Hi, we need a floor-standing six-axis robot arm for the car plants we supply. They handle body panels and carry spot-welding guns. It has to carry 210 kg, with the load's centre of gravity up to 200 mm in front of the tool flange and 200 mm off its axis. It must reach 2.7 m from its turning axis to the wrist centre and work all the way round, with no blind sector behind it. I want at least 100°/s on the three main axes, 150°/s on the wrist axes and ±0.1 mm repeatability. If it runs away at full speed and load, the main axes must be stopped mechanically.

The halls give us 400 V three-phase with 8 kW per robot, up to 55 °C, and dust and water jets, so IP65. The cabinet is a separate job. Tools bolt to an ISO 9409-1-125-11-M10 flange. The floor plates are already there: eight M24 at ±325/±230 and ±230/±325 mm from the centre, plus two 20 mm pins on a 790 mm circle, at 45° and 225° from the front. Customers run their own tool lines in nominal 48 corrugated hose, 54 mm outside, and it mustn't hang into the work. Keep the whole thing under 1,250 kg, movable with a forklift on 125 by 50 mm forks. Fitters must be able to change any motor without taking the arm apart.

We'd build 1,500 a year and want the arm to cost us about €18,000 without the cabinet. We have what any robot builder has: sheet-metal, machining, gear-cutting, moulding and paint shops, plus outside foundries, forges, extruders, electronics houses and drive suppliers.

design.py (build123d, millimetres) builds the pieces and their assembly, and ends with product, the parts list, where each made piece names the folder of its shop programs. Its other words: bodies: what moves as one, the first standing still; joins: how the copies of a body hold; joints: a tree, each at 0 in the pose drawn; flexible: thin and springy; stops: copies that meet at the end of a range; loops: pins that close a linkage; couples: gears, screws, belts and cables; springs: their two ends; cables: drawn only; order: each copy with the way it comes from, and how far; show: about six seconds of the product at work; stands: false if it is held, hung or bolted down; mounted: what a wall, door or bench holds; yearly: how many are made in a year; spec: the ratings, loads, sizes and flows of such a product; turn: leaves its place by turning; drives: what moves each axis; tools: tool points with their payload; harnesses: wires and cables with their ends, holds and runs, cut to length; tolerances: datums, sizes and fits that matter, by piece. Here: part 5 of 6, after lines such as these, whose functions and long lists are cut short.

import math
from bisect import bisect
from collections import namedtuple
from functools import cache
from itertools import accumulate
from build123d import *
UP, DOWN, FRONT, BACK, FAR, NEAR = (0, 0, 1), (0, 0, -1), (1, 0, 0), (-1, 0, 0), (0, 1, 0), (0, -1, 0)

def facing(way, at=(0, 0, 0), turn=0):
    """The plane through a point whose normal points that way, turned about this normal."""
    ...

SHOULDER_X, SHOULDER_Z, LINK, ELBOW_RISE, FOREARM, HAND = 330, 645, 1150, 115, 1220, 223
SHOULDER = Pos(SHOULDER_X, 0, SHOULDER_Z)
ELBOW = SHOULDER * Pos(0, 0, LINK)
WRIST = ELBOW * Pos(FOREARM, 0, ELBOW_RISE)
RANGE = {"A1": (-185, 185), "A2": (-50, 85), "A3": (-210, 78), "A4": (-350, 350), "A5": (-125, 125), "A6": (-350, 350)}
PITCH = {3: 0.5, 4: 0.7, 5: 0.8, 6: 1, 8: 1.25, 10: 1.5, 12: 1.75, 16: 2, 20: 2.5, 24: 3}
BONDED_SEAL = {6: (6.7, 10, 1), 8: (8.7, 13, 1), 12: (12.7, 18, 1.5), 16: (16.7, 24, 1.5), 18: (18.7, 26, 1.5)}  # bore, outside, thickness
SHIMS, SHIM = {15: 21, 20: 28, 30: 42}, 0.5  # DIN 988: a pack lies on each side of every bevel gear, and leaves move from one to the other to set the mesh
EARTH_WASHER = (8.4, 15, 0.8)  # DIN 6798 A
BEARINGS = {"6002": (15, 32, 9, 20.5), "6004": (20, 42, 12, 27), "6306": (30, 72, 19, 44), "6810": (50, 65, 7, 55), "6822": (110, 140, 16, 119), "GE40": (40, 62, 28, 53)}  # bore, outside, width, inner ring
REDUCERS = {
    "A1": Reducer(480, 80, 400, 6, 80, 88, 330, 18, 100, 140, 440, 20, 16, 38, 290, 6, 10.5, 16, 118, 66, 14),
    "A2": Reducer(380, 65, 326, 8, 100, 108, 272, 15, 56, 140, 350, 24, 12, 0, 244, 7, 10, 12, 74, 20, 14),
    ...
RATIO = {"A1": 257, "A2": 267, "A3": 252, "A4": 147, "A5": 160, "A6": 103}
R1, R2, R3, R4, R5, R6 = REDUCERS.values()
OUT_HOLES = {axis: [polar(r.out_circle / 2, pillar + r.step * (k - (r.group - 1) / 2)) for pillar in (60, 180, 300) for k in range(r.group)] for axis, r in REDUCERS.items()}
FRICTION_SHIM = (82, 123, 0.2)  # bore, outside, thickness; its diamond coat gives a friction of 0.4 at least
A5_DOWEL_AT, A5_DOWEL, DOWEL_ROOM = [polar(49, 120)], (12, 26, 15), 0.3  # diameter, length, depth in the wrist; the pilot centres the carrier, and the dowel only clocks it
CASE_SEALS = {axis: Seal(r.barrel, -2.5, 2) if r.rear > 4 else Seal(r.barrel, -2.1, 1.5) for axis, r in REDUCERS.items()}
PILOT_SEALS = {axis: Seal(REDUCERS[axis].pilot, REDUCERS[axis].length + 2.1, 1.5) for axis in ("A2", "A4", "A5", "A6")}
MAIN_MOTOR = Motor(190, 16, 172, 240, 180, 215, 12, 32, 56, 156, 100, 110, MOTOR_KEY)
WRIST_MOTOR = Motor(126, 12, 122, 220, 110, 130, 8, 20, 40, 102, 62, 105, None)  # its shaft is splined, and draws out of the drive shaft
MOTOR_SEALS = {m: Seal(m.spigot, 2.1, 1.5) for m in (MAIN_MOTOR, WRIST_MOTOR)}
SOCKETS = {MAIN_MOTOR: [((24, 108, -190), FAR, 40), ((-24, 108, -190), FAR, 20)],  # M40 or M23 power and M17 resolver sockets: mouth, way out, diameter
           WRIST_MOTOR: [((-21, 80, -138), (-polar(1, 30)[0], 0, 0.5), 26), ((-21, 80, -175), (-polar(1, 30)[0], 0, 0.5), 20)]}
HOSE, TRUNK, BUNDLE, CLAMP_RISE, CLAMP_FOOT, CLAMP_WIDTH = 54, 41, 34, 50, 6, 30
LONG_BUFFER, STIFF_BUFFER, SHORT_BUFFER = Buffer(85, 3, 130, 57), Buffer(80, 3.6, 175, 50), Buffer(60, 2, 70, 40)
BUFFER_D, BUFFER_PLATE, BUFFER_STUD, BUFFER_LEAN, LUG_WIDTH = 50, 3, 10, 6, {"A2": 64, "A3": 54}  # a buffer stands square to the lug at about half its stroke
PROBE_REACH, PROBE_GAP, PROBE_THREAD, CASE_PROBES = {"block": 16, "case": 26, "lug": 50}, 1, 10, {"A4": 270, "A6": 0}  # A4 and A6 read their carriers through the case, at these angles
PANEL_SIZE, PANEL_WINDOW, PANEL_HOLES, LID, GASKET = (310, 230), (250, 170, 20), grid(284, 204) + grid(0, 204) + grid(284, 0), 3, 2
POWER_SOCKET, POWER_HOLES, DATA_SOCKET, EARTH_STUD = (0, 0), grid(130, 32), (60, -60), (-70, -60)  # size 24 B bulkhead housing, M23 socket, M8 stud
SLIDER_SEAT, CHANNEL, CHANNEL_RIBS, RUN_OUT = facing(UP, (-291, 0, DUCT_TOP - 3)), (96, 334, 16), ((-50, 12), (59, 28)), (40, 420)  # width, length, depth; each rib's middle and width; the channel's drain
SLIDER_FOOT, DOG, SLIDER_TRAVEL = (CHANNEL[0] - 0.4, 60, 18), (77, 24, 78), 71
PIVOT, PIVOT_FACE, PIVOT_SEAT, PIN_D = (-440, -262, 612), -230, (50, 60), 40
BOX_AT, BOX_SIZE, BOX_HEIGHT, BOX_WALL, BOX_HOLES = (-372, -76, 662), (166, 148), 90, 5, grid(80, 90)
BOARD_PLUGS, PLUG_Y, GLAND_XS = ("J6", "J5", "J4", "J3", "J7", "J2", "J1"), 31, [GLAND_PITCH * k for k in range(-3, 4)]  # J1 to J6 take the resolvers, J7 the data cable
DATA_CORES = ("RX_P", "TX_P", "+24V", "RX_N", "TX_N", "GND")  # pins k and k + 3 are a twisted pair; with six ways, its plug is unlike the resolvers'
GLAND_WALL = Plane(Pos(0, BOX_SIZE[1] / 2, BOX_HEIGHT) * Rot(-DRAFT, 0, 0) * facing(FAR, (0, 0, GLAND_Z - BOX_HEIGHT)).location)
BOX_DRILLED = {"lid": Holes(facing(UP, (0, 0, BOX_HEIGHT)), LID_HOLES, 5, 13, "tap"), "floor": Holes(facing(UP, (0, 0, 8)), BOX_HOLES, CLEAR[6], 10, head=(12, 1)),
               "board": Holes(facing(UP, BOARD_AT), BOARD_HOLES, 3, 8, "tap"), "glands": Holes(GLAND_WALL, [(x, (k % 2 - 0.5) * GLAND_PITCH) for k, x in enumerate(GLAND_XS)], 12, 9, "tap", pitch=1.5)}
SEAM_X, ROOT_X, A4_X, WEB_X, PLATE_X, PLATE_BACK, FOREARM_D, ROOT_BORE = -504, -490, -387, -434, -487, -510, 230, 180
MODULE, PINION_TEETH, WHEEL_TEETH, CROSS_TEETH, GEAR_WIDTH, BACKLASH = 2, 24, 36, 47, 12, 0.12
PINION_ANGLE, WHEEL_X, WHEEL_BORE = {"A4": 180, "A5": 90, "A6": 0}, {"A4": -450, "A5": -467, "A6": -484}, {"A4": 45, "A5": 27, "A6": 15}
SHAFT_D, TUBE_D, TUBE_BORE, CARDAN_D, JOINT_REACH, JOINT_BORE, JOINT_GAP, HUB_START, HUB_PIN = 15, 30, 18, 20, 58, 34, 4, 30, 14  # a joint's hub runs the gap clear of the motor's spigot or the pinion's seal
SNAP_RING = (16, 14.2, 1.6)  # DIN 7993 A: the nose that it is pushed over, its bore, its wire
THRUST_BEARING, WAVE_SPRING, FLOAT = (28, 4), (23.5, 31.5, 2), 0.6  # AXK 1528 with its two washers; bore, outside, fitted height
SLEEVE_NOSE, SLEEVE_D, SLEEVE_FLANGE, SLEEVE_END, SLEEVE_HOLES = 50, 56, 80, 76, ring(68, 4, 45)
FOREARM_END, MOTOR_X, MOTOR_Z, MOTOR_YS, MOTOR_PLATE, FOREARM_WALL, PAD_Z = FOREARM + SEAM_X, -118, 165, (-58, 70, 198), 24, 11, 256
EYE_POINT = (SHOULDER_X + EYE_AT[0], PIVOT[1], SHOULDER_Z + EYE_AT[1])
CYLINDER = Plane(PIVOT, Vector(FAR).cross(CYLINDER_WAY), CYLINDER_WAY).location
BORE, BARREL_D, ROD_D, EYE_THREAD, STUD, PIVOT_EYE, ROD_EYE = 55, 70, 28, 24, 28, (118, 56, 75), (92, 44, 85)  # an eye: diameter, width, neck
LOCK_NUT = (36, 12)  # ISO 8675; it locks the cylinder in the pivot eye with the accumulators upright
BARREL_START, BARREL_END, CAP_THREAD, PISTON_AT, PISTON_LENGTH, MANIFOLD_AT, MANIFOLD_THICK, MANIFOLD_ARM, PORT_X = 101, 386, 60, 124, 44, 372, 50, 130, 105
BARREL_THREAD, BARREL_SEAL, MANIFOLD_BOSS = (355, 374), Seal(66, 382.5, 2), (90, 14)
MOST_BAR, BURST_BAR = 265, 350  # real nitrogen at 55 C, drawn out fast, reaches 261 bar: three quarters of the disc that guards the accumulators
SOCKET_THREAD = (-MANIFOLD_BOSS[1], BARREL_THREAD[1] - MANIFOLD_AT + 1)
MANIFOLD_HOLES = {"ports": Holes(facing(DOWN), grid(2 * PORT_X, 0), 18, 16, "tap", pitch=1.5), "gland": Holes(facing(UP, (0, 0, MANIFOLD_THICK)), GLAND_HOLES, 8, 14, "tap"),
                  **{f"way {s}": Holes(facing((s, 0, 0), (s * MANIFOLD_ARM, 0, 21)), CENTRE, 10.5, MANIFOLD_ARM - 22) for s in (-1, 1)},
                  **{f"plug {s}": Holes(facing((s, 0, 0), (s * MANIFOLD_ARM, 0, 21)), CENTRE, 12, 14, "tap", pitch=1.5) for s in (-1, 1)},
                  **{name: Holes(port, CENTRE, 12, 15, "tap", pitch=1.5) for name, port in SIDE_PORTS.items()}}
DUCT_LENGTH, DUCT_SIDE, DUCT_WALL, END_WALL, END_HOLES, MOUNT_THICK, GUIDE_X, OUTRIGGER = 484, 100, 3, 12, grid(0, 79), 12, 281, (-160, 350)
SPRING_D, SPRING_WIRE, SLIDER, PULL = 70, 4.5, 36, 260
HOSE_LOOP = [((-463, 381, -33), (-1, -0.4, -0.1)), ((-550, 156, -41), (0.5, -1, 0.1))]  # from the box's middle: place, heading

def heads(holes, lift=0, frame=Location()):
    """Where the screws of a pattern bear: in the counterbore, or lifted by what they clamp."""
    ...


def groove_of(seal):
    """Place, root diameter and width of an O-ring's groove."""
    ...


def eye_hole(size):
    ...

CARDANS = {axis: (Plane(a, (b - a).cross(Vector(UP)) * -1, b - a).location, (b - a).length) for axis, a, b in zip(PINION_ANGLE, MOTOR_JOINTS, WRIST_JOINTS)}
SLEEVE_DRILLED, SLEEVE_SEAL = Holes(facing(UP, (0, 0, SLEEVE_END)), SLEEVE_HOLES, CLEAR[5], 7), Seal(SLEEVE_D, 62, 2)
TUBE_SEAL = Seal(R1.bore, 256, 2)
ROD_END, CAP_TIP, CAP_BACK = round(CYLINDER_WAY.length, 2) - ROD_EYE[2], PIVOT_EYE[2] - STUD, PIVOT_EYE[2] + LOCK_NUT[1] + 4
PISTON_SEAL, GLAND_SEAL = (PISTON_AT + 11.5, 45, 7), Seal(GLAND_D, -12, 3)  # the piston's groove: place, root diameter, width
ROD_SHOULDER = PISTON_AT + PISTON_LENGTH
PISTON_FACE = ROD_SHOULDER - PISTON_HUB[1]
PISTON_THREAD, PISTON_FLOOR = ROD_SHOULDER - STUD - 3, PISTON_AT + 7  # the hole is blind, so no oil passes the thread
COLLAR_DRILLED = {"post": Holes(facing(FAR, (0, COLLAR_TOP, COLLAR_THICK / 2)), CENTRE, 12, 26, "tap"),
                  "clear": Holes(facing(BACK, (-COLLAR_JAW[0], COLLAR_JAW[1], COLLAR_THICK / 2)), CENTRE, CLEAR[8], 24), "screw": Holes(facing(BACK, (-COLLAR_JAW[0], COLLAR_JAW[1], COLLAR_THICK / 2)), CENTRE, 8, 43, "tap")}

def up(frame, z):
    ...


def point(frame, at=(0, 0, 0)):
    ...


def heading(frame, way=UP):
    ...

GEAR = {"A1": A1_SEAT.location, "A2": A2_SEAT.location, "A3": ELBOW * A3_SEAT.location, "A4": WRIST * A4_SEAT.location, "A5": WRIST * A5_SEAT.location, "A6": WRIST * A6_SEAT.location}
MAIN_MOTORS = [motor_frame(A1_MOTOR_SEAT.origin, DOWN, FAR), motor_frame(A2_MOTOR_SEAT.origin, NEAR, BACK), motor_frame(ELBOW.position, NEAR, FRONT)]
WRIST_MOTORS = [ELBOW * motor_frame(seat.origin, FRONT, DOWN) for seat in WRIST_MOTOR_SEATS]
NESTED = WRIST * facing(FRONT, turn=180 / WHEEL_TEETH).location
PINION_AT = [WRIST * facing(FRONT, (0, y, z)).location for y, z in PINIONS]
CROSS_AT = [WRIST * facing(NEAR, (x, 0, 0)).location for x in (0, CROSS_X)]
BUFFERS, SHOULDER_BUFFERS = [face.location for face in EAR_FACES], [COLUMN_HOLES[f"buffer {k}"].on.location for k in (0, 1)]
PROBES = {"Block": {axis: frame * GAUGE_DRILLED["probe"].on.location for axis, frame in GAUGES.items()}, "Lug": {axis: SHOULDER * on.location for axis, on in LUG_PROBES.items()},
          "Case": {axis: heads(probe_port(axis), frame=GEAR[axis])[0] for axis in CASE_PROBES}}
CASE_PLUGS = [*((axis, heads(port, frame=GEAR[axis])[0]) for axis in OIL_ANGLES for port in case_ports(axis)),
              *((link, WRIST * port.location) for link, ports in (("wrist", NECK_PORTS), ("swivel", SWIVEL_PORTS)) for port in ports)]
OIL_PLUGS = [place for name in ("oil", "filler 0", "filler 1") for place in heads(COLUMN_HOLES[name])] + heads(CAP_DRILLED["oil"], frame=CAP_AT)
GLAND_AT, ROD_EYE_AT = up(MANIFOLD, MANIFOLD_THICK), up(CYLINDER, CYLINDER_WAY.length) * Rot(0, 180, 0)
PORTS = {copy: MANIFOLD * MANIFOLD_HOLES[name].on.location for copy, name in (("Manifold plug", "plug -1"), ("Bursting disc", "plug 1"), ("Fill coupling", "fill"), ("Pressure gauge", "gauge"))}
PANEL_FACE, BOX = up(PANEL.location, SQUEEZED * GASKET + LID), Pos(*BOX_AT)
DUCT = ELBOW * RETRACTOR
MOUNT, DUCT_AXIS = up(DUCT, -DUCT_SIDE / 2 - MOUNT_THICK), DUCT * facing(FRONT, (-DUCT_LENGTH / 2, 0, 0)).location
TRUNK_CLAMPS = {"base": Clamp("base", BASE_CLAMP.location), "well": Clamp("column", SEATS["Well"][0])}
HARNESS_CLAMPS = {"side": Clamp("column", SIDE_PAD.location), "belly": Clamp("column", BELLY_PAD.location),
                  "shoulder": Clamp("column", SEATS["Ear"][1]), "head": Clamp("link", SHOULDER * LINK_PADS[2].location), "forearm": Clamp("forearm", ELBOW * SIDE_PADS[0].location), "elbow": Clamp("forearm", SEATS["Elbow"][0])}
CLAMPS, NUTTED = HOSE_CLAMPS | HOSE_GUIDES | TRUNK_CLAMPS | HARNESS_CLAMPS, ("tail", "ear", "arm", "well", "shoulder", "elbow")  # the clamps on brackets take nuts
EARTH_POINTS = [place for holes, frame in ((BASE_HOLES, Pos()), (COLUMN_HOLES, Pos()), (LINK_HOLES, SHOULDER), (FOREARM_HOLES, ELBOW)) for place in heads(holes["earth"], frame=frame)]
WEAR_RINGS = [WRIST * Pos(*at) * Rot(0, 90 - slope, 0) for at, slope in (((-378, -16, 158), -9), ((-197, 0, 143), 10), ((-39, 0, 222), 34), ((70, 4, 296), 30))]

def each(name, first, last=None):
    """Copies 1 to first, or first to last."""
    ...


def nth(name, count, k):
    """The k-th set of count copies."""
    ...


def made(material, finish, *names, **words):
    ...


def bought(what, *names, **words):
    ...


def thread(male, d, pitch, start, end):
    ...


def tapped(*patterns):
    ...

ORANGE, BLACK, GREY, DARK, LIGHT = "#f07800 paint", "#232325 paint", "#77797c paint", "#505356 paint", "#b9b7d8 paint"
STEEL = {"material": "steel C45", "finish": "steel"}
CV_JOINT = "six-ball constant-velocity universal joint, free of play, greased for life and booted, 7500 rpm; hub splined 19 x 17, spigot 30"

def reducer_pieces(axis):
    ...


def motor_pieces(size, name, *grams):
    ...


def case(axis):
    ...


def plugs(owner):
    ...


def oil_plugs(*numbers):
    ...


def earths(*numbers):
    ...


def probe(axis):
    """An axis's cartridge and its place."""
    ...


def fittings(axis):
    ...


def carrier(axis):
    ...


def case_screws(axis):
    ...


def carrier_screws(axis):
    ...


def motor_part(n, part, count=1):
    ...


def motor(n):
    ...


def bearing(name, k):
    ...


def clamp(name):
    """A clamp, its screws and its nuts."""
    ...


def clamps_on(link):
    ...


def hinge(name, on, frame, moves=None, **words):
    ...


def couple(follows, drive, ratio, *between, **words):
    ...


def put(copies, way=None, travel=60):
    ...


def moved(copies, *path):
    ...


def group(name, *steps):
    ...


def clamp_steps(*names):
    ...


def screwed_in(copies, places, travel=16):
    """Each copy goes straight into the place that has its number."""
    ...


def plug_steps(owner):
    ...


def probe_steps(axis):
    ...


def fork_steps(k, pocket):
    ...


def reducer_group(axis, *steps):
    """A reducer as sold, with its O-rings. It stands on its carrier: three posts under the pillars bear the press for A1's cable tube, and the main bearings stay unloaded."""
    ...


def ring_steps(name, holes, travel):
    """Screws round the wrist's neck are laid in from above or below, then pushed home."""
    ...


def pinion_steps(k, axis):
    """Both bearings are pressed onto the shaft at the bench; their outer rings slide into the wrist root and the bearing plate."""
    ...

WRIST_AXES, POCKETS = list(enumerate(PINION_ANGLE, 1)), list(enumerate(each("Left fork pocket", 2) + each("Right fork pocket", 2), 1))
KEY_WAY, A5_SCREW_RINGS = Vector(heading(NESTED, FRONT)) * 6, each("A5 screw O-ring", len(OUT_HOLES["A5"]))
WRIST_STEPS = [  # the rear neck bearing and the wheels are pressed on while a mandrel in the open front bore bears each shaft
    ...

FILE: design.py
    group("hollow shaft", put("A5 hollow shaft-1"), put("Needle bearing-1", FRONT), put(bearing("Neck", 1), FRONT), put("A5 pinion shim-1", FRONT), put("Low key-2", heading(NESTED, FRONT)),
          put("A5 bevel pinion-1", FRONT), put("A5 pinion shim-2", FRONT), put("Large circlip-2", FRONT)), put("@hollow shaft", FRONT, 540), put(bearing("Neck", 2), BACK, 160), put("Large circlip-1", BACK, 150),
    group("inner shaft", put("A6 inner shaft-1"), put("Thrust bearing-1", FRONT), put("A6 bevel shim-1", FRONT), put("Small key-2", heading(NESTED, FRONT)), put("A6 bevel gear-1", FRONT),
          put("A6 bevel shim-5", FRONT), put("Small circlip-3", FRONT)), put("@inner shaft", FRONT, 570),
    reducer_group("A4", put("Low key-3", heading(NESTED, FRONT), 8)), put("@A4 reducer", BACK, 170), *plug_steps("A4"), *probe_steps("A4"),
    *ring_steps("A4 carrier screw", [(y, -z) for y, z in OUT_HOLES["A4"]], 70), put("Wrist root-1", BACK, 130), put(case_screws("A4"), FRONT),
    put("A4 wheel-1", BACK, 70), put("A4 wheel circlip-1", BACK), *pinion_steps(1, "A4"),
    moved("Low key-1", KEY_WAY, (-50, 0, 0)), put("A5 wheel-1", BACK), put("A5 wheel circlip-1", BACK), *pinion_steps(2, "A5"),
    put("Small circlip-2", BACK), moved("Small key-1", KEY_WAY, (-40, 0, 0)), put("A6 wheel-1", BACK), put("Gear spacer-3", BACK), *pinion_steps(3, "A6"), put("Plate dowel-1", BACK),
    group("bearing plate", put("Bearing plate-1"), put(bearing("Small", 1), FRONT), put("Preload wave spring-1", FRONT), put("Bore circlip-1", FRONT),
          put(each("Pinion seal", 3), BACK), put("Plate O-ring-1", FRONT)),
    put("@bearing plate", BACK, 80), put(each("Plate screw", 4), BACK), put("Small circlip-1", BACK), put("Plate cap-1", BACK), put(each("Spline snap ring", 3), BACK), put("Bore cap-1", FRONT),
    put(bearing("Trunnion", 1), NEAR), put("Trunnion seal-1", NEAR), put("Swivel housing-1", FRONT, 200), put("A5 dowel-1", FAR),
    reducer_group("A5", put("A5 wheel shim-1", NEAR), put("Low key-4", heading(GEAR["A5"], FRONT), 8), put("A5 bevel wheel-1", NEAR), put("A5 wheel shim-2", NEAR), put("A5 bevel circlip-1", NEAR), put(A5_SCREW_RINGS, NEAR)),
    put("A5 friction shim-1", FAR), put("@A5 reducer", FAR, 100), put(carrier_screws("A5"), FAR, 90),
    put("Wrist cap-1", FAR), put(case_screws("A5"), FAR), *screwed_in(oil_plugs(5), OIL_PLUGS), *probe_steps("A5"),
    *(step for k in (1, 2) for step in (
        group(f"cross shaft {k}", put(f"Bearing sleeve-{k}"), put(f"Sleeve O-ring-{k}", FAR), put(bearing("Small", 2 * k), FAR), put(bearing("Small", 2 * k + 1), NEAR), put(f"Cross shaft-{k}", NEAR, 70),
              put(f"A6 bevel shim-{k + 1}", FAR), put(f"Gear spacer-{k}", NEAR), put(nth("Small key", 2, k + 1), FRONT), put(f"A6 bevel gear-{k + 1}", FAR), put(f"A6 bevel shim-{k + 5}", FAR),
              put(f"Small circlip-{2 * k + 2}", FAR), put(f"Transfer gear-{k}", NEAR), put(f"Small circlip-{2 * k + 3}", NEAR)),
        put(f"@cross shaft {k}", NEAR, 100), put(nth("Sleeve screw", 4, k), NEAR))),
    put("Cover gasket-1", NEAR), put("Wrist cover-1", NEAR), put(each("Cover screw", 8), NEAR),
    reducer_group("A6", put("A6 bevel shim-4", BACK), put("Small key-7", heading(GEAR["A6"], FRONT), 8), put("A6 bevel gear-4", BACK), put("A6 bevel shim-8", BACK), put("Small circlip-8", BACK)),
    put("@A6 reducer", FRONT, 80), put(case_screws("A6"), FRONT), *probe_steps("A6"), *plug_steps("swivel"), put("Tool flange-1", FRONT), put(carrier_screws("A6"), FRONT)]
OUT, IN = heading(CYLINDER), heading(CYLINDER, DOWN)
COUNTERBALANCE_STEPS = [
    put("Manifold-1"), group("barrel", put("Cylinder barrel-1"), put("Barrel O-ring-1", OUT)), put("@barrel", IN),
    group("rod", put("Piston rod-1"), put("Piston-1", IN), put("Piston seal-1", IN), put("Piston guide ring-1", IN, 10), put("Piston guide ring-2", OUT, 15)), put("@rod", IN, 450),
    group("gland", put("Rod gland-1"), put("Rod seal-1", IN), put("Gland O-ring-1", IN)), put("@gland", OUT, 140), put(each("Gland screw", 4), OUT), put("Rod bellows-1", OUT, 120),
    put("Cylinder cap-1", IN), put("Cap breather-1", heading(CYLINDER, BACK)), put("Eye lock nut-1", IN), put("Pivot eye-1", IN), put("Rod eye-1", OUT), put(bearing("Eye", 1), NEAR), put(bearing("Eye", 2), FAR),
    put("Eye spacer-1", NEAR), put("Eye spacer-2", FAR), put(each("Accumulator sealing washer", 2), IN), put(each("Accumulator", 2), IN, 20),
    *(put(copy, heading(place)) for k, (name, place) in enumerate(PORTS.items(), len(CASE_PLUGS) + 1) for copy in (f"Port sealing washer-{k}", f"{name}-1"))]


def cardan_steps(k, axis):
    """A drive shaft is fed through its motor's hole; the guide web's funnel leads it onto the pinion, where it snaps fast. The motor plugs into it."""
    frame, n = CARDANS[axis][0], k + 3
    back = Vector(heading(frame, DOWN))
    joints = [put([socket, f"Joint ball-{j}", f"Joint boot-{j}"], heading(frame, way)) for socket, j, way in ((f"Joint socket-{k}", 2 * k - 1, DOWN), (f"Splined socket-{k}", 2 * k, UP))]
    return [group(f"{axis} drive shaft", put(f"{axis} drive shaft-1"), *joints, put(nth("Cross pin", 2, k), heading(frame, FRONT))),
            moved(f"@{axis} drive shaft", (-JOINT_BORE - 1, 0, 0), back * 200, back * 300 + (0, 0, 6), back * 380),
            group(f"{axis} motor", put(motor(n) + motor_part(n, "rotor")), put(motor_part(n, "O-ring"), FRONT)), put(f"@{axis} motor", BACK), put(motor_part(n, "screw", 4), BACK, 260)]


def through(name, way):
    """Where a hose passes a clamp, running about that way."""
    link, frame = CLAMPS[name]
    along = Vector(heading(frame, FRONT))
    return [link, point(frame, (0, 0, CLAMP_RISE)), list(along * math.copysign(1, along.dot(Vector(way))))]


def resolver_cores(n):
    return f"TEMP{n}", f"COS{n}", f"SIN{n}", "EXC_P", "GND", f"COS{n}_N", f"SIN{n}_N", "EXC_N"


RINGS_ON = list(zip(("forearm", "forearm", "flange", "flange"), WEAR_RINGS))
POWER_CABLE = {MAIN_MOTOR: ("6x6 screened robot cable", 16, 22), WRIST_MOTOR: ("6x1.5 screened robot cable", 10, 9.5)}  # diameter, amps at 1.2 and 0.9 N m an amp
SIGNAL_COLOURS = {6: ("white", "green", "pink", "brown", "yellow", "grey"), 8: ("white", "green", "grey", "red", "brown", "yellow", "pink", "blue")}
ARM_MOTORS, PIGTAIL = (3, 4, 5, 6), 50


def motor_plug(n, resolver):
    frame, (mouth, way, _) = (MAIN_MOTORS + WRIST_MOTORS)[n - 1], SOCKETS[MAIN_MOTOR if n < 4 else WRIST_MOTOR][resolver]
    return {"on": motor_part(n, "housing")[0], "by": "M17 8" if resolver else "M40 6" if n < 4 else "M23 6", "at": point(frame, mouth), "out": heading(frame, way), "keyed": f"coded insert and label A{n}"}


def board_plug(ref):
    return {"board": "Converter board-1", "ref": ref, "out": FAR, "fitted_in_place": True, "keyed": "each reaches only the header behind its gland"}


def gland(ref):
    k = BOARD_PLUGS.index(ref)
    return {"by": f"Cable gland-{k + 1}", "at": point(heads(BOX_DRILLED["glands"], 12, BOX)[k]), "along": list(GLAND_WALL.z_dir)}


def power_cable(n):
    kind, d, amps = POWER_CABLE[MAIN_MOTOR if n < 4 else WRIST_MOTOR]
    cores = ((f"U{n}", "brown", amps), (f"V{n}", "black", amps), ("PE", "green-yellow", 0), (f"BRAKE{n}", "red 1 mm2", 1), ("BRAKE 0V", "white 1 mm2", 1), (f"W{n}", "grey", amps))
    return {"kind": kind, "d": d, "from": "X30", "to": f"XM{n}", "cores": [[net, str(6 * (n - 1) + pin), str(pin), *rest] for pin, (net, *rest) in enumerate(cores, 1)]}


def signal_cable(start, end, nets):
    cores = [[net, str(pin), str(pin), colour, 0.3 if "+24V" in nets and net in ("+24V", "GND") else 0.15] for pin, (net, colour) in enumerate(zip(nets, SIGNAL_COLOURS[len(nets)]), 1)]
    return {"kind": f"{len(nets)}x0.25 screened robot cable, twisted pairs", "from": start, "to": end, "cores": cores}


def braided(*via):
    return {"via": via, "cover": "braid"}


def resolver_harness(n, *via):
    return {"name": f"A{n} resolver", "after": "@panel", "ends": {f"J{n}": board_plug(f"J{n}"), f"XP{n}": motor_plug(n, True)}, "holds": {f"G{n}": gland(f"J{n}")},
            "runs": [[f"J{n}", PIGTAIL, f"G{n}", *via, f"XP{n}"]], "cables": [signal_cable(f"J{n}", f"XP{n}", resolver_cores(n))]}


ROBOT_HARNESS = {
    "name": "Robot", "after": "@panel",
    "ends": {"X30": {"on": "Connector panel-1", "drawn": "Motor cable socket-1", "by": "heavy-duty 36", "at": point(PANEL_FACE, (*POWER_SOCKET, -16)), "out": heading(PANEL_FACE, DOWN), "amps": 40, "mm2": 6, "fitted_in_place": True},
             "X31": {"on": "Connector panel-1", "drawn": "Data socket-1", "by": "M23 8", "at": point(PANEL_FACE, (*DATA_SOCKET, -16)), "out": heading(PANEL_FACE, DOWN), "fitted_in_place": True},
             "PE0": {"on": "Earth stud-1", "by": "ring M8", "at": point(PANEL_FACE, (*EARTH_STUD, -LID)), "out": heading(PANEL_FACE, FAR), "row": heading(PANEL_FACE, DOWN)},
             **{f"PE{k}": {"on": f"Earth screw-{k}", "by": "ring M8", "at": point(place, (0, 0, EARTH_WASHER[2])), "out": way, "row": heading(place)}
                for k, (place, way) in enumerate(zip(EARTH_POINTS, (NEAR, FAR, BACK, BACK, DOWN, BACK, BACK)), 1)},
             **{f"XM{n}": motor_plug(n, False) for n in range(1, 7)}, **{f"XP{n}": motor_plug(n, True) for n in ARM_MOTORS}, **{f"J{n}": board_plug(f"J{n}") for n in (*ARM_MOTORS, 7)}},
    "holds": {**{name: {"by": clamp(name)[0][0], "at": point(frame, (0, 0, CLAMP_RISE)), "along": heading(frame, FRONT)} for name, (_, frame) in (TRUNK_CLAMPS | HARNESS_CLAMPS).items()},
              **{f"G{n}": gland(f"J{n}") for n in (*ARM_MOTORS, 7)}},
    "runs": [
        {"via": ["X30", 375, (-390, 0, 130), (-320, -15, 70), (-245, -65, 130), "base"], "cover": "ties"}, ["X31", 420, (-375, 85, 200), (-300, 70, 180), (-250, -45, 175), "base"],
        ["PE0", 440, (-450, -70, 130), (-370, -80, 80), (-270, -70, 140), "base"],
        ["base", 370, (-230, -60, 180), (-190, 10, 190), (-100, 40, 195), "PE1"], ["base", 340, (-225, -65, 175), (-180, -15, 185), (-100, -45, 190), "PE2"], *(["side", 300, (-300, 215, 470), f"PE{k}"] for k in (3, 4)),
        ["head", 230, (310, -255, 1750), "PE5"], ["head", 420, (345, -295, 1595), (385, -305, 1660), (345, -265, 1765), "PE6"],
        braided("base", 1420, (-70, -175, 135), (75, -185, 80), (195, -60, 55), (165, 105, 50), (35, 170, 65), (-35, 70, 125), (0, 0, 250), (0, 0, 420), "well"),
        ["well", 510, (5, 10, 680), (0, 110, 750), (25, 215, 705), "XM2"], ["well", 680, (-5, 5, 670), (-5, 110, 735), (-25, 265, 715), (-135, 290, 685), "XM1"],
        ["well", 630, (-10, -10, 690), (-100, 0, 755), (-250, 70, 740), (-335, 90, 705), "G7", PIGTAIL, "J7"],
        braided("well", 730, (0, 15, 690), (-60, 120, 770), (-200, 184, 760), (-310, 184, 680), "side"),
        *([f"J{n}", PIGTAIL, f"G{n}", 254 + 7 * n, (BOX_AT[0] + GLAND_XS[6 - n] * 0.7, 120, 680), "side"] for n in ARM_MOTORS),
        braided("side", 295, (-330, 140, 424), "belly", 590, (-315, -190, 384), (-200, -355, 390), "shoulder"),
        braided("shoulder", 1500, (130, -360, 390), (270, -290, 450), (320, -265, 600), (330, -275, 800), (330, -286, 1200), "head"),
        braided("head", 780, (330, -305, 1770), (380, -410, 1880), (490, -355, 1985), (590, -205, 1970), "forearm"),
        braided("forearm", 740, (715, -105, 1790), (735, 50, 1772), (722, 240, 1812), (635, 330, 1850), "elbow"),
        ["elbow", 800, (425, 345, 1765), (520, 350, 1670), (650, 335, 1675), (715, 265, 1725), (640, 195, 1768), "XM3"], ["elbow", 345, (620, 300, 1830), (590, 200, 1819), "XP3"], ["elbow", 290, (430, 310, 1870), (385, 255, 1930), "PE7"],
        *(["elbow", length + 40 * (kind == "P"), (330, 336, 1853), (190, y + 210, 1872), f"X{kind}{n}"] for n, y, length in zip((4, 5, 6), MOTOR_YS, (615, 530, 545)) for kind in "MP")],
    "wires": [["PE", f"PE{a}.1", f"PE{b}.1", "10 mm2 green-yellow flex"] for a, b in ((0, 1), (2, 3), (4, 5), (6, 7))],  # stud, base, column, link arm, forearm; each lug has its own screw on a bare seat
    "cables": [*map(power_cable, range(1, 7)), signal_cable("X31", "J7", DATA_CORES), *(signal_cable(f"J{n}", f"XP{n}", resolver_cores(n)) for n in ARM_MOTORS)],
}

product = {
    "name": "Six-axis industrial robot arm, 210 kg",
    "yearly": 1500,
    "pieces": {
        **made("ductile iron", BLACK, "Base"), **made("ductile iron", ORANGE, "Column", "Link arm"),
        # The foundry delivers its aluminium castings heat-treated to T6; that step isn't listed
        **made("aluminium A356", ORANGE, "Forearm", "Wrist root", "Wrist body", "Swivel housing", "Wrist cover", "Wrist cap"), **made("aluminium 6061-T6", ORANGE, "Bearing plate"),
        **made("alloy steel 42CrMo4", "blackened steel", "Tool flange", "Pivot pin"), **made("alloy steel 42CrMo4", ORANGE, "Link pin"),
        **made("case-hardening steel 16MnCr5", "steel", *(f"{axis} {part}" for axis in PINION_ANGLE for part in ("pinion shaft", "wheel")), "Transfer gear"),
        **made("hardened shaft steel", "steel", "A5 hollow shaft", "A6 inner shaft", "Cross shaft"), **made("structural steel S355", "blackened steel", *(f"{axis} drive shaft" for axis in PINION_ANGLE)),
        **made("steel C45", "steel", "Bearing sleeve", "Cable tube", "Eye spacer"), **made("structural steel S355", ORANGE, "Stop lug"), **made("alloy steel 42CrMo4", "blackened steel", "Stop slider"),
        **made("aluminium 6061-T6", "aluminium", "Gauge block"),
        **made("ductile iron", GREY, "Pivot eye", threads=tapped(eye_hole(PIVOT_EYE))), **made("ductile iron", GREY, "Rod eye", threads=tapped(eye_hole(ROD_EYE))),
        **made("cast steel", GREY, "Manifold", threads=[thread(False, BARREL_D, 2, *SOCKET_THREAD), *tapped(*MANIFOLD_HOLES.values())]),
        **made("structural steel S355", GREY, "Cylinder barrel", threads=[thread(False, CAP_THREAD, 2, BARREL_START, BARREL_START + 18), thread(True, BARREL_D, 2, *BARREL_THREAD[::-1])]),
        **made("steel C45", GREY, "Cylinder cap", threads=[thread(True, CAP_THREAD, 2, BARREL_START + 18, BARREL_START + 4), thread(True, EYE_THREAD, 2, CAP_TIP, CAP_BACK - 4)]),
        **made("cast iron", "cast iron", "Piston", threads=[thread(False, EYE_THREAD, 2, ROD_SHOULDER, PISTON_THREAD)]),

        **made("alloy steel 42CrMo4", "chrome", "Piston rod", threads=[thread(True, EYE_THREAD, 2, ROD_SHOULDER - STUD, ROD_SHOULDER - 4), thread(True, EYE_THREAD, 2, ROD_END + STUD, ROD_END + 4)]),
        **made("phosphor bronze", "bronze", "Rod gland"),
        **made("structural steel S355", DARK, "Left fork pocket", "Right fork pocket", "Fork gusset"), **made("mild steel S235", BLACK, "Connector panel", "Harness tray", "Slider keeper", "Well bracket", "Elbow bracket"),
        **made("mild steel S235", LIGHT, "Tail bracket", "Ear bracket", "Arm bracket"), **made("rubber NBR", "black rubber", "Panel gasket", "Lid gasket", "Cover gasket"),
        **made("aluminium A356", GREY, "Converter box"), **made("aluminium 5052-H32", GREY, "Converter lid"), **made("FR4", "green plastic", "Converter board"),
        **made("aluminium 6061-T6", LIGHT, "Retractor mount", "End wall", "Mount spacer", "Holder block", "Holder post"), **made("aluminium 6061-T6", LIGHT, "Holder collar", threads=tapped(*COLLAR_DRILLED.values())),
        **made("aluminium 6063-T6", LIGHT, "Retractor box"),
        **made("acetal (POM)", "black plastic", "Spring seat"), **made("spring steel", "steel", "Retractor spring"),

        **{name: piece for axis in REDUCERS for name, piece in reducer_pieces(axis).items()},
        **motor_pieces("Main", "AC servomotor 400 V 5.5 kW, 26 N m, 22 A, 6000 rpm at most, with 24 V holding brake 45 N m and resolver, shaft oil-tight", 7500, 9000, 7000, 2400, 200, 300),
        **motor_pieces("Wrist", "AC servomotor 400 V 2.5 kW, 8.5 N m, 9.5 A, 7200 rpm at most, with 24 V holding brake 13 N m and resolver, shaft splined 19 x 17", 3100, 3800, 2600, 1000, 200, 100),
        # The bevel pairs come as matched gears without a housing, and are drawn with straight teeth
        **bought("spiral bevel gearbox set, lapped pair, module 2, 34:34", "A5 bevel pinion", "A5 bevel wheel", material="case-hardening steel 16MnCr5", finish="steel"),
        **bought("spiral bevel gearbox set, lapped pair, module 2, 22:22", "A6 bevel gear", material="case-hardening steel 16MnCr5", finish="steel"),
        **bought(CV_JOINT, "Joint socket", "Splined socket", "Joint ball", material="case-hardening steel 16MnCr5", finish="blackened steel"), **bought(CV_JOINT, "Joint boot", material="rubber CR", finish="black rubber"),
        **{f"{name} bearing {part}": {"bought": what, "material": "bearing steel 100Cr6", "finish": "steel"} for part in ("inner", "outer") for name, what in (
            ("Pinion", "BEARING 6004"), ("Small", "BEARING 6002"), ("Neck", "deep-groove ball bearing 6306"), ("Trunnion", "deep-groove ball bearing 6810-2RS"), ("Eye", "spherical plain bearing GE 40 UK-2RS, PTFE-lined, sealed, maintenance-free"))},
        **bought("parallel key DIN 6885 6x4x10", "Low key", **STEEL), **bought("parallel key DIN 6885 5x5x10", "Small key", **STEEL),
        **{f"{name} circlip": {"bought": f"circlip DIN {472 if name == 'Bore' else 471} {d}", "material": "spring steel", "finish": "blackened steel", "flexible": True} for name, d in (
            ("Large", TUBE_D), ("Small", SHAFT_D), ("Pivot", PIN_D), ("A4 wheel", R4.bore), ("A5 wheel", WHEEL_BORE["A5"]), ("A5 bevel", R5.bore), ("Bore", BEARINGS["6002"][1]))},
        **bought(f"round wire snap ring DIN 7993 A {SNAP_RING[0]}", "Spline snap ring", material="spring steel", finish="blackened steel", flexible=True),
        **bought("nested wave spring washer {}x{}, 200 N at {} high".format(*WAVE_SPRING), "Preload wave spring", material="spring steel", finish="steel", flexible=True),
        **{f"{name} sealing washer": {"bought": "bonded steel washer with a rubber lip, {}x{}x{}".format(*BONDED_SEAL[d]), **STEEL} for name, d in (("Box", 6), ("Port", 12), ("Oil", 16), ("Accumulator", 18))},
        **{name: {"bought": f"shim ring DIN 988 {d}x{SHIMS[d]}x{SHIM}", **STEEL} for name, d in (("A6 bevel shim", SHAFT_D), ("A5 wheel shim", R5.bore), ("A5 pinion shim", TUBE_D))},
        **bought("serrated lock washer DIN 6798 A 8.4", "Earth washer", material="spring steel", finish="zinc steel"), **bought("ground spacer ring 15x21x8", "Gear spacer", **STEEL),
        **bought("diamond-coated steel friction shim {}x{}x{}, for the A5 reducer's flange".format(*FRICTION_SHIM), "A5 friction shim", material="spring steel", finish="nickel"),
        **{f"{name} O-ring": {"bought": f"ORING {groove_of(seal)[1]:g}x{seal.cord:g}", "material": "rubber FKM", "finish": "black rubber"} for name, seal in (
            *zip(("Main motor", "Wrist motor"), MOTOR_SEALS.values()), ("Tube", TUBE_SEAL), ("Gland", GLAND_SEAL), ("Barrel", BARREL_SEAL), ("Sleeve", SLEEVE_SEAL),
            *((f"{axis} case", seal) for axis, seal in CASE_SEALS.items()), *((f"{axis} pilot", seal) for axis, seal in PILOT_SEALS.items()))},
        **bought("sintered breather M5", "Cap breather", finish="brass", grams=4, threads=[thread(True, 5, PITCH[5], 0, -5)]),
        **bought("fill and test coupling M12x1.5 with check valve and cap, 630 bar", "Fill coupling", threads=[thread(True, 12, 1.5, 0, -12)], **STEEL),
        **bought(f"bursting disc plug M12x1.5, {BURST_BAR} bar", "Bursting disc", threads=[thread(True, 12, 1.5, 0, -12)], **STEEL),
        **bought("thin nut ISO 8675 M24x2", "Eye lock nut", threads=[thread(False, EYE_THREAD, 2, 0, LOCK_NUT[1])], material="steel C45", finish="zinc steel"),
        **bought("taper screw plug DIN 906 M10x1, precoated", "Forearm plug", threads=[thread(True, 10, 1, 0, -8)], material="steel C45", finish="zinc steel"),
        **bought("membrane vent M10x1, IP67", "Forearm vent", finish="nickel", grams=8, threads=[thread(True, 10, 1, 0, -8)]),
        **{f"{kind} zero reference": {"bought": f"oil-tight mastering gauge cartridge M8, sprung pin {PROBE_REACH[kind.lower()]}, stroke 3", "threads": [thread(True, 8, PITCH[8], 0, -PROBE_THREAD)], **STEEL} for kind in PROBES},
        **bought("needle bearing HK 1512", "Needle bearing", **STEEL), **bought("needle thrust bearing AXK 1528 with two washers AS 1528", "Thrust bearing", **STEEL),
        **bought("ISO2338 6x35", "Cross pin"), **bought("ISO2338 6x20", "Plate dowel"), **bought("ISO2338 {}x{}".format(*A5_DOWEL), "A5 dowel"),
        **{name: {"bought": what, "material": "rubber FKM", "finish": "black rubber"} for name, what in (
            ("Cable tube seal", "radial shaft seal 100x120x12 with dust lip"), ("Bore cap", "bore sealing cap 72x7"), ("Rod seal", "rod seal 28x36x6"),
            ("Pinion seal", "radial shaft seal 20x37x7"), ("Trunnion seal", "radial shaft seal 50x65x8"), ("Plate O-ring", "ORING 184x2"),
            ("A2 face O-ring", "ORING 262x2"), ("A5 screw O-ring", "ORING 9x1.5"), ("Plate cap", "bore sealing cap 28x4"))},
        **bought("rod bellows 78 to 42, 90 to 325 long", "Rod bellows", material="rubber NBR", finish="black rubber"), **bought("bore sealing cap 62x8", "Pivot cap", material="rubber NBR", finish=GREY),
        **bought("piston seal 55x45x6, polyurethane U-ring, 95 Shore A, 400 bar", "Piston seal", material="TPU", finish="black rubber"),
        **bought("split piston guide ring 55x52x5.5", "Piston guide ring", material="acetal (POM)", finish="black plastic", flexible=True),
        **{name: {"bought": f"single-use steel crush buffer {BUFFER_D}x{size.length}, {size.kilonewtons} kN over {size.stroke} mm, with an M10 stud", "material": "mild steel S235", "finish": "blackened steel",
                  "threads": [thread(True, 10, PITCH[10], 0, -BUFFER_STUD)]} for name, size in (("Stop buffer", LONG_BUFFER), ("A2 stop buffer", STIFF_BUFFER), ("A3 stop buffer", SHORT_BUFFER))},
        **bought("diaphragm accumulator 0.95 l, 350 bar, nitrogen", "Accumulator", finish=GREY, grams=5700, threads=[thread(True, 18, 1.5, 0, -12)]),
        **bought("pressure gauge 63, 400 bar", "Pressure gauge", finish=GREY, grams=200, threads=[thread(True, 12, 1.5, 0, -12)]),
        **bought("screw plug DIN 908 M16x1.5", "Oil plug", threads=[thread(True, 16, 1.5, 0, -12)], **STEEL),
        **bought("screw plug DIN 908 M12x1.5", "Manifold plug", "Case plug", threads=[thread(True, 12, 1.5, 0, -12)], **STEEL),
        **bought("heavy-duty bulkhead socket 24 B, six motor modules, 690 V 40 A, potted back, IP65", "Motor cable socket", finish=GREY, grams=450),
        **bought("M23 panel socket, 8 pins, potted back, IP67", "Data socket", finish="nickel", grams=60, threads=[thread(True, 25, 1.5, 0, -16)]),
        **bought("lock nut M25x1.5", "Data socket nut", finish="nickel", threads=[thread(False, 25, 1.5, 0, 4)]),
        **bought("EMC cable gland M12x1.5 with screen clamp, nickel-plated brass, IP68", "Cable gland", material="brass C360", finish="nickel", threads=[thread(True, 12, 1.5, 0, -8)]),
        **bought("hinged aluminium hose clamp with gripping rib, system holder NW 48", "Hose clamp", finish=LIGHT, grams=260),
        **bought("hinged aluminium hose guide with sliding insert, system holder NW 48", "Hose guide", finish=LIGHT, grams=260),
        **bought("hinged cable clamp with rubber insert and steel foot, system holder NW 29", "Harness clamp", finish="black plastic", grams=140),
        **bought("hinged cable clamp with rubber insert and steel foot, system holder NW 36", "Trunk clamp", finish="black plastic", grams=170),
        **bought("split retaining ring for hose NW 48", "Hose retainer", finish="black plastic", material="PA6"),
        **bought("split hose protector NW 48", "Wear ring", finish="#a5a4b8 plastic", material="PA6", grams=60), **bought("hose end sleeve with cable star NW 48", "Hose end", finish="#5a463e plastic", material="PA6", grams=110),
        **{name: {"bought": f"ISO4762 {size}", "finish": "blackened steel"} for size, names in {
            "M16x90 12.9": ["Stop lug screw"], "M16x65 12.9": ["A1 case screw"], "M16x60 12.9": ["A1 carrier screw"], "M16x55 12.9": ["A3 carrier screw"], "M16x35": ["Fork screw"], "M12x200": ["Post screw"],
            "M12x120 12.9": ["A2 carrier screw"], "M12x65 12.9": ["A2 case screw"], "M12x50 12.9": ["A3 case screw"], "M12x35": ["Main motor screw"],
            "M10x160 12.9": ["Wrist screw"], "M10x50 12.9": ["A4 carrier screw"], "M10x40 12.9": ["A4 case screw"], "M10x30 12.9": ["A6 carrier screw"], "M8x70 12.9": ["A5 carrier screw"],
            "M8x50": ["Mount screw"], "M8x45 12.9": ["A5 case screw"], "M8x40": ["Collar screw"], "M8x25": ["Wrist motor screw", "Earth stud"],
            "M8x20": ["Gland screw", "Bracket screw", "Clamp screw", "Retractor stop screw"], "M8x16": ["Earth screw"], "M6x110": ["Retractor screw"],
            "M6x25 12.9": ["A6 case screw"], "M6x12": ["Tray screw", "Keeper screw"], "M6x16": ["Panel screw", "Link pin screw", "Box screw", "Plate screw"], "M5x20": ["Gauge block screw"],
            "M5x16": ["Sleeve screw", "Cover screw", "Lid screw"], "M4x16": ["Socket screw"], "M3x8": ["Board screw"]}.items() for name in names},
        **bought("ISO4026 M8x8", "Shaft set screw"), **bought("ISO4032 M8", "Clamp nut", "Earth nut"), **bought("ISO4032 M4", "Socket nut"),
    },
    "bodies": {
        "base": ["Base-1"],
        "column": ["Column-1", "Cable tube seal-1", "Centre bearing outer-2", *case("A1"), *case_screws("A1"), *case("A2"), *case_screws("A2"), *motor(1), *motor(2), *each("Main motor screw", 8), *oil_plugs(1, 2, 3, 4), *earths(3, 4),
                   *fittings("A1"), *fittings("A2"), *each("Main motor O-ring", 2), *each("Box sealing washer", 4), "Stop lug-1", *each("Stop lug screw", 2),
                   *each("A2 stop buffer", 2), "Pivot pin-1", "Pivot circlip-1", "Eye bearing inner-1", "Converter box-1", "Converter board-1", "Lid gasket-1", "Converter lid-1",
                   *each("Box screw", 4), *each("Board screw", 4), *each("Lid screw", 4), *each("Cable gland", 7), "Tail bracket-1", "Ear bracket-1", "Well bracket-1", *each("Bracket screw", 6), *clamps_on("column")],
        "link": ["Link arm-1", *carrier("A2"), *carrier_screws("A2"), "A2 face O-ring-1", "A2 pilot O-ring-1", *carrier("A3"), *carrier_screws("A3"), "Link pin-1", *each("Link pin screw", 3), "Eye bearing inner-2", *each("Eye spacer", 2), *earths(5, 6),
                 *each("Lug zero reference", 2), *clamps_on("link")],
        "forearm": ["Forearm-1", "Bearing plate-1", "Wrist root-1", "Plate dowel-1", *each("Plate screw", 4), *case("A3"), *case_screws("A3"), *case("A4"), *case_screws("A4"), *each("Wrist screw", 12), *fittings("A3"), *fittings("A4"),
                    *(copy for n in (3, 4, 5, 6) for copy in motor(n) + motor_part(n, "screw", 4) + motor_part(n, "O-ring")), *each("Pinion bearing outer", 6), "Small bearing outer-1", *each("A3 stop buffer", 2),
                    "Arm bracket-1", "Elbow bracket-1", *each("Bracket screw", 7, 10), *clamps_on("forearm"), *each("Mount spacer", 4), *each("Mount screw", 4), "Retractor mount-1", "Retractor box-1",
                    *earths(7), "Forearm vent-1", *each("Forearm plug", 5), "Bore circlip-1", "Preload wave spring-1", "Plate cap-1",
                    "Plate O-ring-1", *each("Pinion seal", 3), *each("End wall", 2), *each("Retractor screw", 4), "Retractor stop screw-1", "Retractor spring-1", "Hose end-1", *each("Wear ring", 2)],
        "wrist": ["Wrist body-1", *carrier("A4"), *carrier_screws("A4"), *carrier("A5"), *carrier_screws("A5"), *each("Neck bearing outer", 2), "Trunnion bearing outer-1", "Bore cap-1",
                  *A5_SCREW_RINGS, "A5 friction shim-1", "Trunnion seal-1", "A4 pilot O-ring-1", "A5 pilot O-ring-1", "A5 dowel-1", *plugs("wrist"), "Gauge block-2", *nth("Gauge block screw", 2, 2), probe("A5")[0]],
        "swivel": ["Swivel housing-1", *case("A5"), *case_screws("A5"), *case("A6"), *case_screws("A6"), "Wrist cover-1", "Cover gasket-1", *each("Cover screw", 8), "Wrist cap-1", *oil_plugs(5), *fittings("A5"), *fittings("A6"), *each("Bearing sleeve", 2),
                   *each("Sleeve screw", 8), *each("Small bearing outer", 2, 5), "Trunnion bearing inner-1", *each("Sleeve O-ring", 2), *plugs("swivel")],
        "flange": ["Tool flange-1", *carrier("A6"), *carrier_screws("A6"), "Holder collar-1", "Collar screw-1", "Holder post-1", "Holder block-1", "Post screw-1", "A6 pilot O-ring-1", *clamps_on("flange"), "Hose end-2", *each("Wear ring", 3, 4)],
        "A1 centre gear": ["A1 centre gear-1", *each("Centre bearing inner", 2)],
        **{f"A{n} rotor": [f"Main motor rotor-{n}", f"A{n} input gear-1", f"Shaft set screw-{n}"] for n in (1, 2, 3)},
        **{f"{axis} rotor": [f"Wrist motor rotor-{k}", f"Joint socket-{k}"] for k, axis in WRIST_AXES},
        **{f"{axis} drive shaft": [f"{axis} drive shaft-1", *nth("Joint ball", 2, k), *nth("Joint boot", 2, k), *nth("Cross pin", 2, k)] for k, axis in WRIST_AXES},
        **{f"{axis} pinion": [f"{axis} pinion shaft-1", f"Splined socket-{k}", f"Spline snap ring-{k}", *nth("Pinion bearing inner", 2, k)] for k, axis in WRIST_AXES},
        "A4 wheel": ["A4 input shaft-1", "A4 wheel-1", "Low key-3", "A4 wheel circlip-1"],
        "A5 wheel": ["A5 hollow shaft-1", "A5 wheel-1", "A5 bevel pinion-1", *each("Low key", 2), *each("Large circlip", 2), "A5 wheel circlip-1", *each("Neck bearing inner", 2), "Needle bearing-1", *each("A5 pinion shim", 2)],
        "A6 wheel": ["A6 inner shaft-1", "A6 wheel-1", "A6 bevel gear-1", *each("Small key", 2), *each("Small circlip", 3), "A6 bevel shim-1", "A6 bevel shim-5", "Thrust bearing-1", "Gear spacer-3", "Small bearing inner-1"],
        **{f"cross shaft {k}": [f"Cross shaft-{k}", f"Transfer gear-{k}", f"A6 bevel gear-{k + 1}", *each("Small circlip", 2 * k + 2, 2 * k + 3), f"A6 bevel shim-{k + 1}", f"A6 bevel shim-{k + 5}", f"Gear spacer-{k}",
                               *nth("Small key", 2, k + 1), *each("Small bearing inner", 2 * k, 2 * k + 1)] for k in (1, 2)},
        "A5 input": ["A5 input shaft-1", "A5 bevel wheel-1", *each("A5 wheel shim", 2), "Low key-4", "A5 bevel circlip-1"],
        "A6 input": ["A6 input shaft-1", "A6 bevel gear-4", "A6 bevel shim-4", "A6 bevel shim-8", "Small key-7", "Small circlip-8"],
        "cylinder": ["Cylinder barrel-1", "Barrel O-ring-1", "Cylinder cap-1", "Cap breather-1", "Pivot eye-1", "Pivot cap-1", "Eye bearing outer-1", "Manifold-1", "Rod gland-1", "Gland O-ring-1", "Rod seal-1", *each("Gland screw", 4),
                     *each("Accumulator", 2), "Manifold plug-1", "Fill coupling-1", "Pressure gauge-1", "Rod bellows-1", "Eye lock nut-1", "Bursting disc-1", *each("Accumulator sealing washer", 2),
                     *each("Port sealing washer", len(CASE_PLUGS) + 1, len(CASE_PLUGS) + len(PORTS))],
        "rod": ["Piston rod-1", "Piston-1", "Piston seal-1", *each("Piston guide ring", 2), "Rod eye-1", "Eye bearing outer-2"],
        "spring seat": ["Spring seat-1", "Hose retainer-1"],
        "stop slider": ["Stop slider-1"],
    },
    # Screws, set screws and the counterbalance's threads are tightened to torque and set with thread lock, except the earth screws; that isn't listed
    # Dowels, cross pins, shaft seals and the bore caps are tight by their own oversize, and are drawn line to line
    "joins": [
        *([gusset, pocket, "weld"] for k, pocket in POCKETS for gusset in nth("Fork gusset", 2, k)),  # MAG fillets, all round
        ["Holder collar-1", "Tool flange-1", "clamp"], ["Hose end-1", "Hose clamp-6", "clamp"], ["Hose end-2", "Hose clamp-7", "clamp"],
        *([f"Spline snap ring-{k}", f"{axis} pinion shaft-1", "snap"] for k, axis in WRIST_AXES),
        *([a, b, "press"] for a, b in (
            ("Cable tube-1", "A1 reducer carrier-1"), ("Cable tube seal-1", "Column-1"), ("Centre bearing outer-2", "Column-1"), ("Pivot pin-1", "Column-1"), ("Bore cap-1", "Wrist body-1"), ("Plate dowel-1", "Wrist root-1"), ("Rod bellows-1", "Rod gland-1"),
            ("Eye bearing inner-1", "Pivot pin-1"), ("Eye bearing outer-1", "Pivot eye-1"), ("Pivot cap-1", "Pivot eye-1"), ("Eye bearing outer-2", "Rod eye-1"), ("Rod seal-1", "Rod gland-1"),
            ("Trunnion seal-1", "Wrist body-1"), ("Hose retainer-1", "Spring seat-1"), *((copy, "Bearing plate-1") for copy in ("Plate cap-1", *each("Pinion seal", 3))),
            *(pair for k, axis in WRIST_AXES for pair in (
                (f"Pinion bearing outer-{2 * k - 1}", "Wrist root-1"), (f"Pinion bearing outer-{2 * k}", "Bearing plate-1"),
                *((copy, f"{axis} pinion shaft-1") for copy in nth("Pinion bearing inner", 2, k)), *((copy, f"{axis} drive shaft-1") for copy in nth("Cross pin", 2, k)))),
            ("A4 wheel-1", "A4 input shaft-1"), ("A5 bevel wheel-1", "A5 input shaft-1"), ("A6 bevel gear-4", "A6 input shaft-1"),
            *((copy, "A5 hollow shaft-1") for copy in ("A5 wheel-1", "A5 bevel pinion-1", "Needle bearing-1", *each("Neck bearing inner", 2))),
            *((copy, "A6 inner shaft-1") for copy in ("A6 wheel-1", "A6 bevel gear-1", "Small bearing inner-1")),
            *((copy, "Wrist body-1") for copy in ("Trunnion bearing outer-1", *each("Neck bearing outer", 2), "A5 dowel-1")), ("Trunnion bearing inner-1", "Bearing sleeve-1"),
            *((copy, f"Cross shaft-{k}") for k in (1, 2) for copy in (f"Transfer gear-{k}", f"A6 bevel gear-{k + 1}", *each("Small bearing inner", 2 * k, 2 * k + 1))),
            *((copy, f"Bearing sleeve-{k}") for k in (1, 2) for copy in each("Small bearing outer", 2 * k, 2 * k + 1)))),
    ],
    "joints": [
        *(hinge(axis, on, facing(way, GEAR[axis].position if axis == "A1" else centre.position).location, moves, range=RANGE[axis]) for axis, on, moves, centre, way in (
            ("A1", "base", "column", None, UP), ("A2", "column", "link", SHOULDER, FAR), ("A3", "link", "forearm", ELBOW, FAR),
            ("A4", "forearm", "wrist", GEAR["A4"], FRONT), ("A5", "wrist", "swivel", WRIST, FAR), ("A6", "swivel", "flange", GEAR["A6"], FRONT))),
        hinge("A1 centre gear", "column", GEAR["A1"]),
        *(hinge(f"A{n} rotor", "column" if n < 3 else "forearm", frame) for n, frame in enumerate(MAIN_MOTORS + WRIST_MOTORS, 1)),
        *(joint for k, axis in WRIST_AXES for joint in (hinge(f"{axis} drive shaft", "forearm", CARDANS[axis][0]), hinge(f"{axis} pinion", "forearm", up(PINION_AT[k - 1], WEB_X)),
                                                        hinge(f"{axis} wheel", "forearm", up(NESTED, WHEEL_X[axis])))),
        hinge("A5 input", "swivel", GEAR["A5"]), hinge("A6 input", "swivel", GEAR["A6"]), *(hinge(f"cross shaft {k}", "swivel", up(CROSS_AT[k - 1], SLEEVE_END)) for k in (1, 2)),
        hinge("cylinder", "column", facing(FAR, PIVOT).location, range=(-20, 15)),
        {"name": "rod", "type": "slide", "on": "cylinder", "moves": "rod", "at": point(GLAND_AT), "axis": OUT, "range": (-1, BARREL_END - PISTON_FACE)},
        {"name": "retractor", "type": "slide", "on": "forearm", "moves": "spring seat", "at": point(DUCT_AXIS), "axis": FRONT, "range": (0, PULL)},
        {"name": "A1 stop", "type": "slide", "on": "base", "moves": "stop slider", "at": list(SLIDER_SEAT.origin), "axis": FAR, "range": (-SLIDER_TRAVEL, SLIDER_TRAVEL)},
    ],
    "loops": [{"between": ["rod", "link"], "at": EYE_POINT, "axis": FAR}],
    "stops": [{"joint": "retractor", "at": 0, "between": ["Spring seat-1", "End wall-1"]}, {"joint": "retractor", "at": PULL, "between": ["Spring seat-1", "Retractor stop screw-1"]},
              *({"joint": "A1 stop", "at": end, "between": ["Stop slider-1", f"Stop buffer-{k}"]} for k, end in ((1, SLIDER_TRAVEL), (2, -SLIDER_TRAVEL)))],
    # The counterbalance is a gas spring too
    "springs": [{"copy": "Retractor spring-1", "from": ["spring seat", point(DUCT_AXIS, (0, 0, END_WALL + SLIDER))], "to": ["forearm", point(DUCT_AXIS, (0, 0, DUCT_LENGTH - END_WALL))]}],
    # Turning A4 also turns the A5 and A6 trains, and A5 the A6 train, which the control makes up for; the ratios leave that out
    "couples": [
        couple("A1 centre gear", "A1", 48, "A1 centre gear-1", "A1 crankshaft-1", unit=True), couple("A1 rotor", "A1", -RATIO["A1"], "A1 input gear-1", "A1 centre gear-1", unit=True),
        *(couple(f"{axis} rotor", axis, RATIO[axis], f"{axis} input gear-1", f"{axis} crankshaft-1", unit=True) for axis in ("A2", "A3")),
        *(couple(name, axis, RATIO[axis], f"{axis} input shaft-1", f"{axis} crankshaft-1", unit=True) for name, axis in (("A4 wheel", "A4"), ("A5 input", "A5"), ("A6 input", "A6"))),
        couple("A5 wheel", "A5 input", -1, "A5 bevel pinion-1", "A5 bevel wheel-1", unit=True), couple("cross shaft 2", "A6 input", -1, "A6 bevel gear-3", "A6 bevel gear-4", unit=True),
        couple("cross shaft 1", "cross shaft 2", -1, "Transfer gear-1", "Transfer gear-2"), couple("A6 wheel", "cross shaft 1", 1, "A6 bevel gear-1", "A6 bevel gear-2", unit=True),
        *(stage for k, axis in WRIST_AXES for stage in (
            couple(f"{axis} pinion", f"{axis} wheel", -WHEEL_TEETH / PINION_TEETH, f"{axis} pinion shaft-1", f"{axis} wheel-1"),
            couple(f"{axis} drive shaft", f"{axis} pinion", 1, f"Joint ball-{2 * k}", f"Splined socket-{k}"), couple(f"{axis} rotor", f"{axis} drive shaft", 1, f"Joint socket-{k}", f"Joint ball-{2 * k - 1}"))),
    ],
    # Each rating is the lesser of motor times gearing and the reducer's own. The counterbalance carries up to 6,100 N m of the 9,100 that weight and payload ask of A2.
    "drives": [{"joint": f"A{n}", "by": motor_part(n, "stator") + motor_part(n, "rotor"), "rated": rated, "peak": peak, "speed": speed, "brake": True, **({"with": f"A{n - 1}"} if n > 4 else {})}
               for n, (rated, peak, speed) in enumerate(((5000, 12000, 120), (5900, 15000, 115), (5000, 12000, 112), (1400, 2800, 179), (1400, 2800, 172), (800, 1800, 220)), 1)],
    "tools": [{"on": "Tool flange-1", "at": point(WRIST, (HAND, 0, 0)), "payload_kg": 210}],
    # The cabinet is left out. It holds the six drives, the brake outputs and the two-channel stop circuit, which cuts the drives and closes the brakes. Its control holds what the drives draw to 8 kW.
    # X30, from the drives: 400 V three-phase to XM1 to XM3 (22 A, 55 A peak, 6 mm2) and XM4 to XM6 (9.5 A, 18 A peak, 1.5 mm2); in each cable also earth, and 24 V 1 A from the brake output.
    # X31, from the control: 24 V 0.3 A and RS-422 to J7 of the converter board, fused there at 0.5 A. The board makes 5 V (0.3 A) and 3.3 V (0.1 A).
    # The main motors give 1.2 N m an amp and 373 V at A1's 5,140 rpm, the wrist motors 0.9 N m an amp and 374 V at A5's 6,880 rpm. Their cables' screens end in the plugs' metal shells.
    # Resolvers and winding sensors: XP1 to XP6 go to its differential inputs J1 to J6. Each screen is clamped all round in its gland, and the box is screwed to the earthed column.
    "harnesses": [ROBOT_HARNESS, resolver_harness(1, 470, (-285, 150, 680), (-220, 270, 650), (-135, 245, 660)), resolver_harness(2, 760, (-300, 120, 672), (-180, 290, 625), (20, 260, 625))],
    # The two runs of corrugated tool hose are supplied empty, for the user's own lines.
    "cables": [
        {"d": HOSE, "finish": "#7d7e7a plastic", "through": [through("tail", NEAR), ["column", (-385, -386, 486), FRONT], through("ear", FRONT), ["link", (292, -385, 548), (1, 0, 1)],
                                                             through("lower", UP), through("upper", UP), ["link", (440, -372, 1906), (0.8, 0.3, 0.6)], through("arm", FRONT)]},
        {"d": HOSE, "finish": "#7d7e7a plastic", "through": [through("outrigger", BACK), *(["forearm", point(DUCT, place), way] for place, way in HOSE_LOOP), through("inlet", FRONT), through("outlet", FRONT),
                                                             *([on, point(frame), heading(frame)] for on, frame in RINGS_ON), through("tool", FRONT)]},
    ],
    # The base stands on an open frame, and the hinged clamps are opened to take harness and hose. Oil, the counterbalance's charge and mastering come last, and aren't listed
    "order": [
        put("Base-1"), *clamp_steps("base"), *screwed_in(earths(1, 2), EARTH_POINTS, 60), *(step for k, pocket in POCKETS for step in fork_steps(k, pocket)), put(each("Fork screw", 8), UP, 320),
        *screwed_in(each("Stop buffer", 2), BUFFERS), put("Stop slider-1", UP, 90), put("Slider keeper-1", UP), put(each("Keeper screw", 2), UP), *probe_steps("A1"),
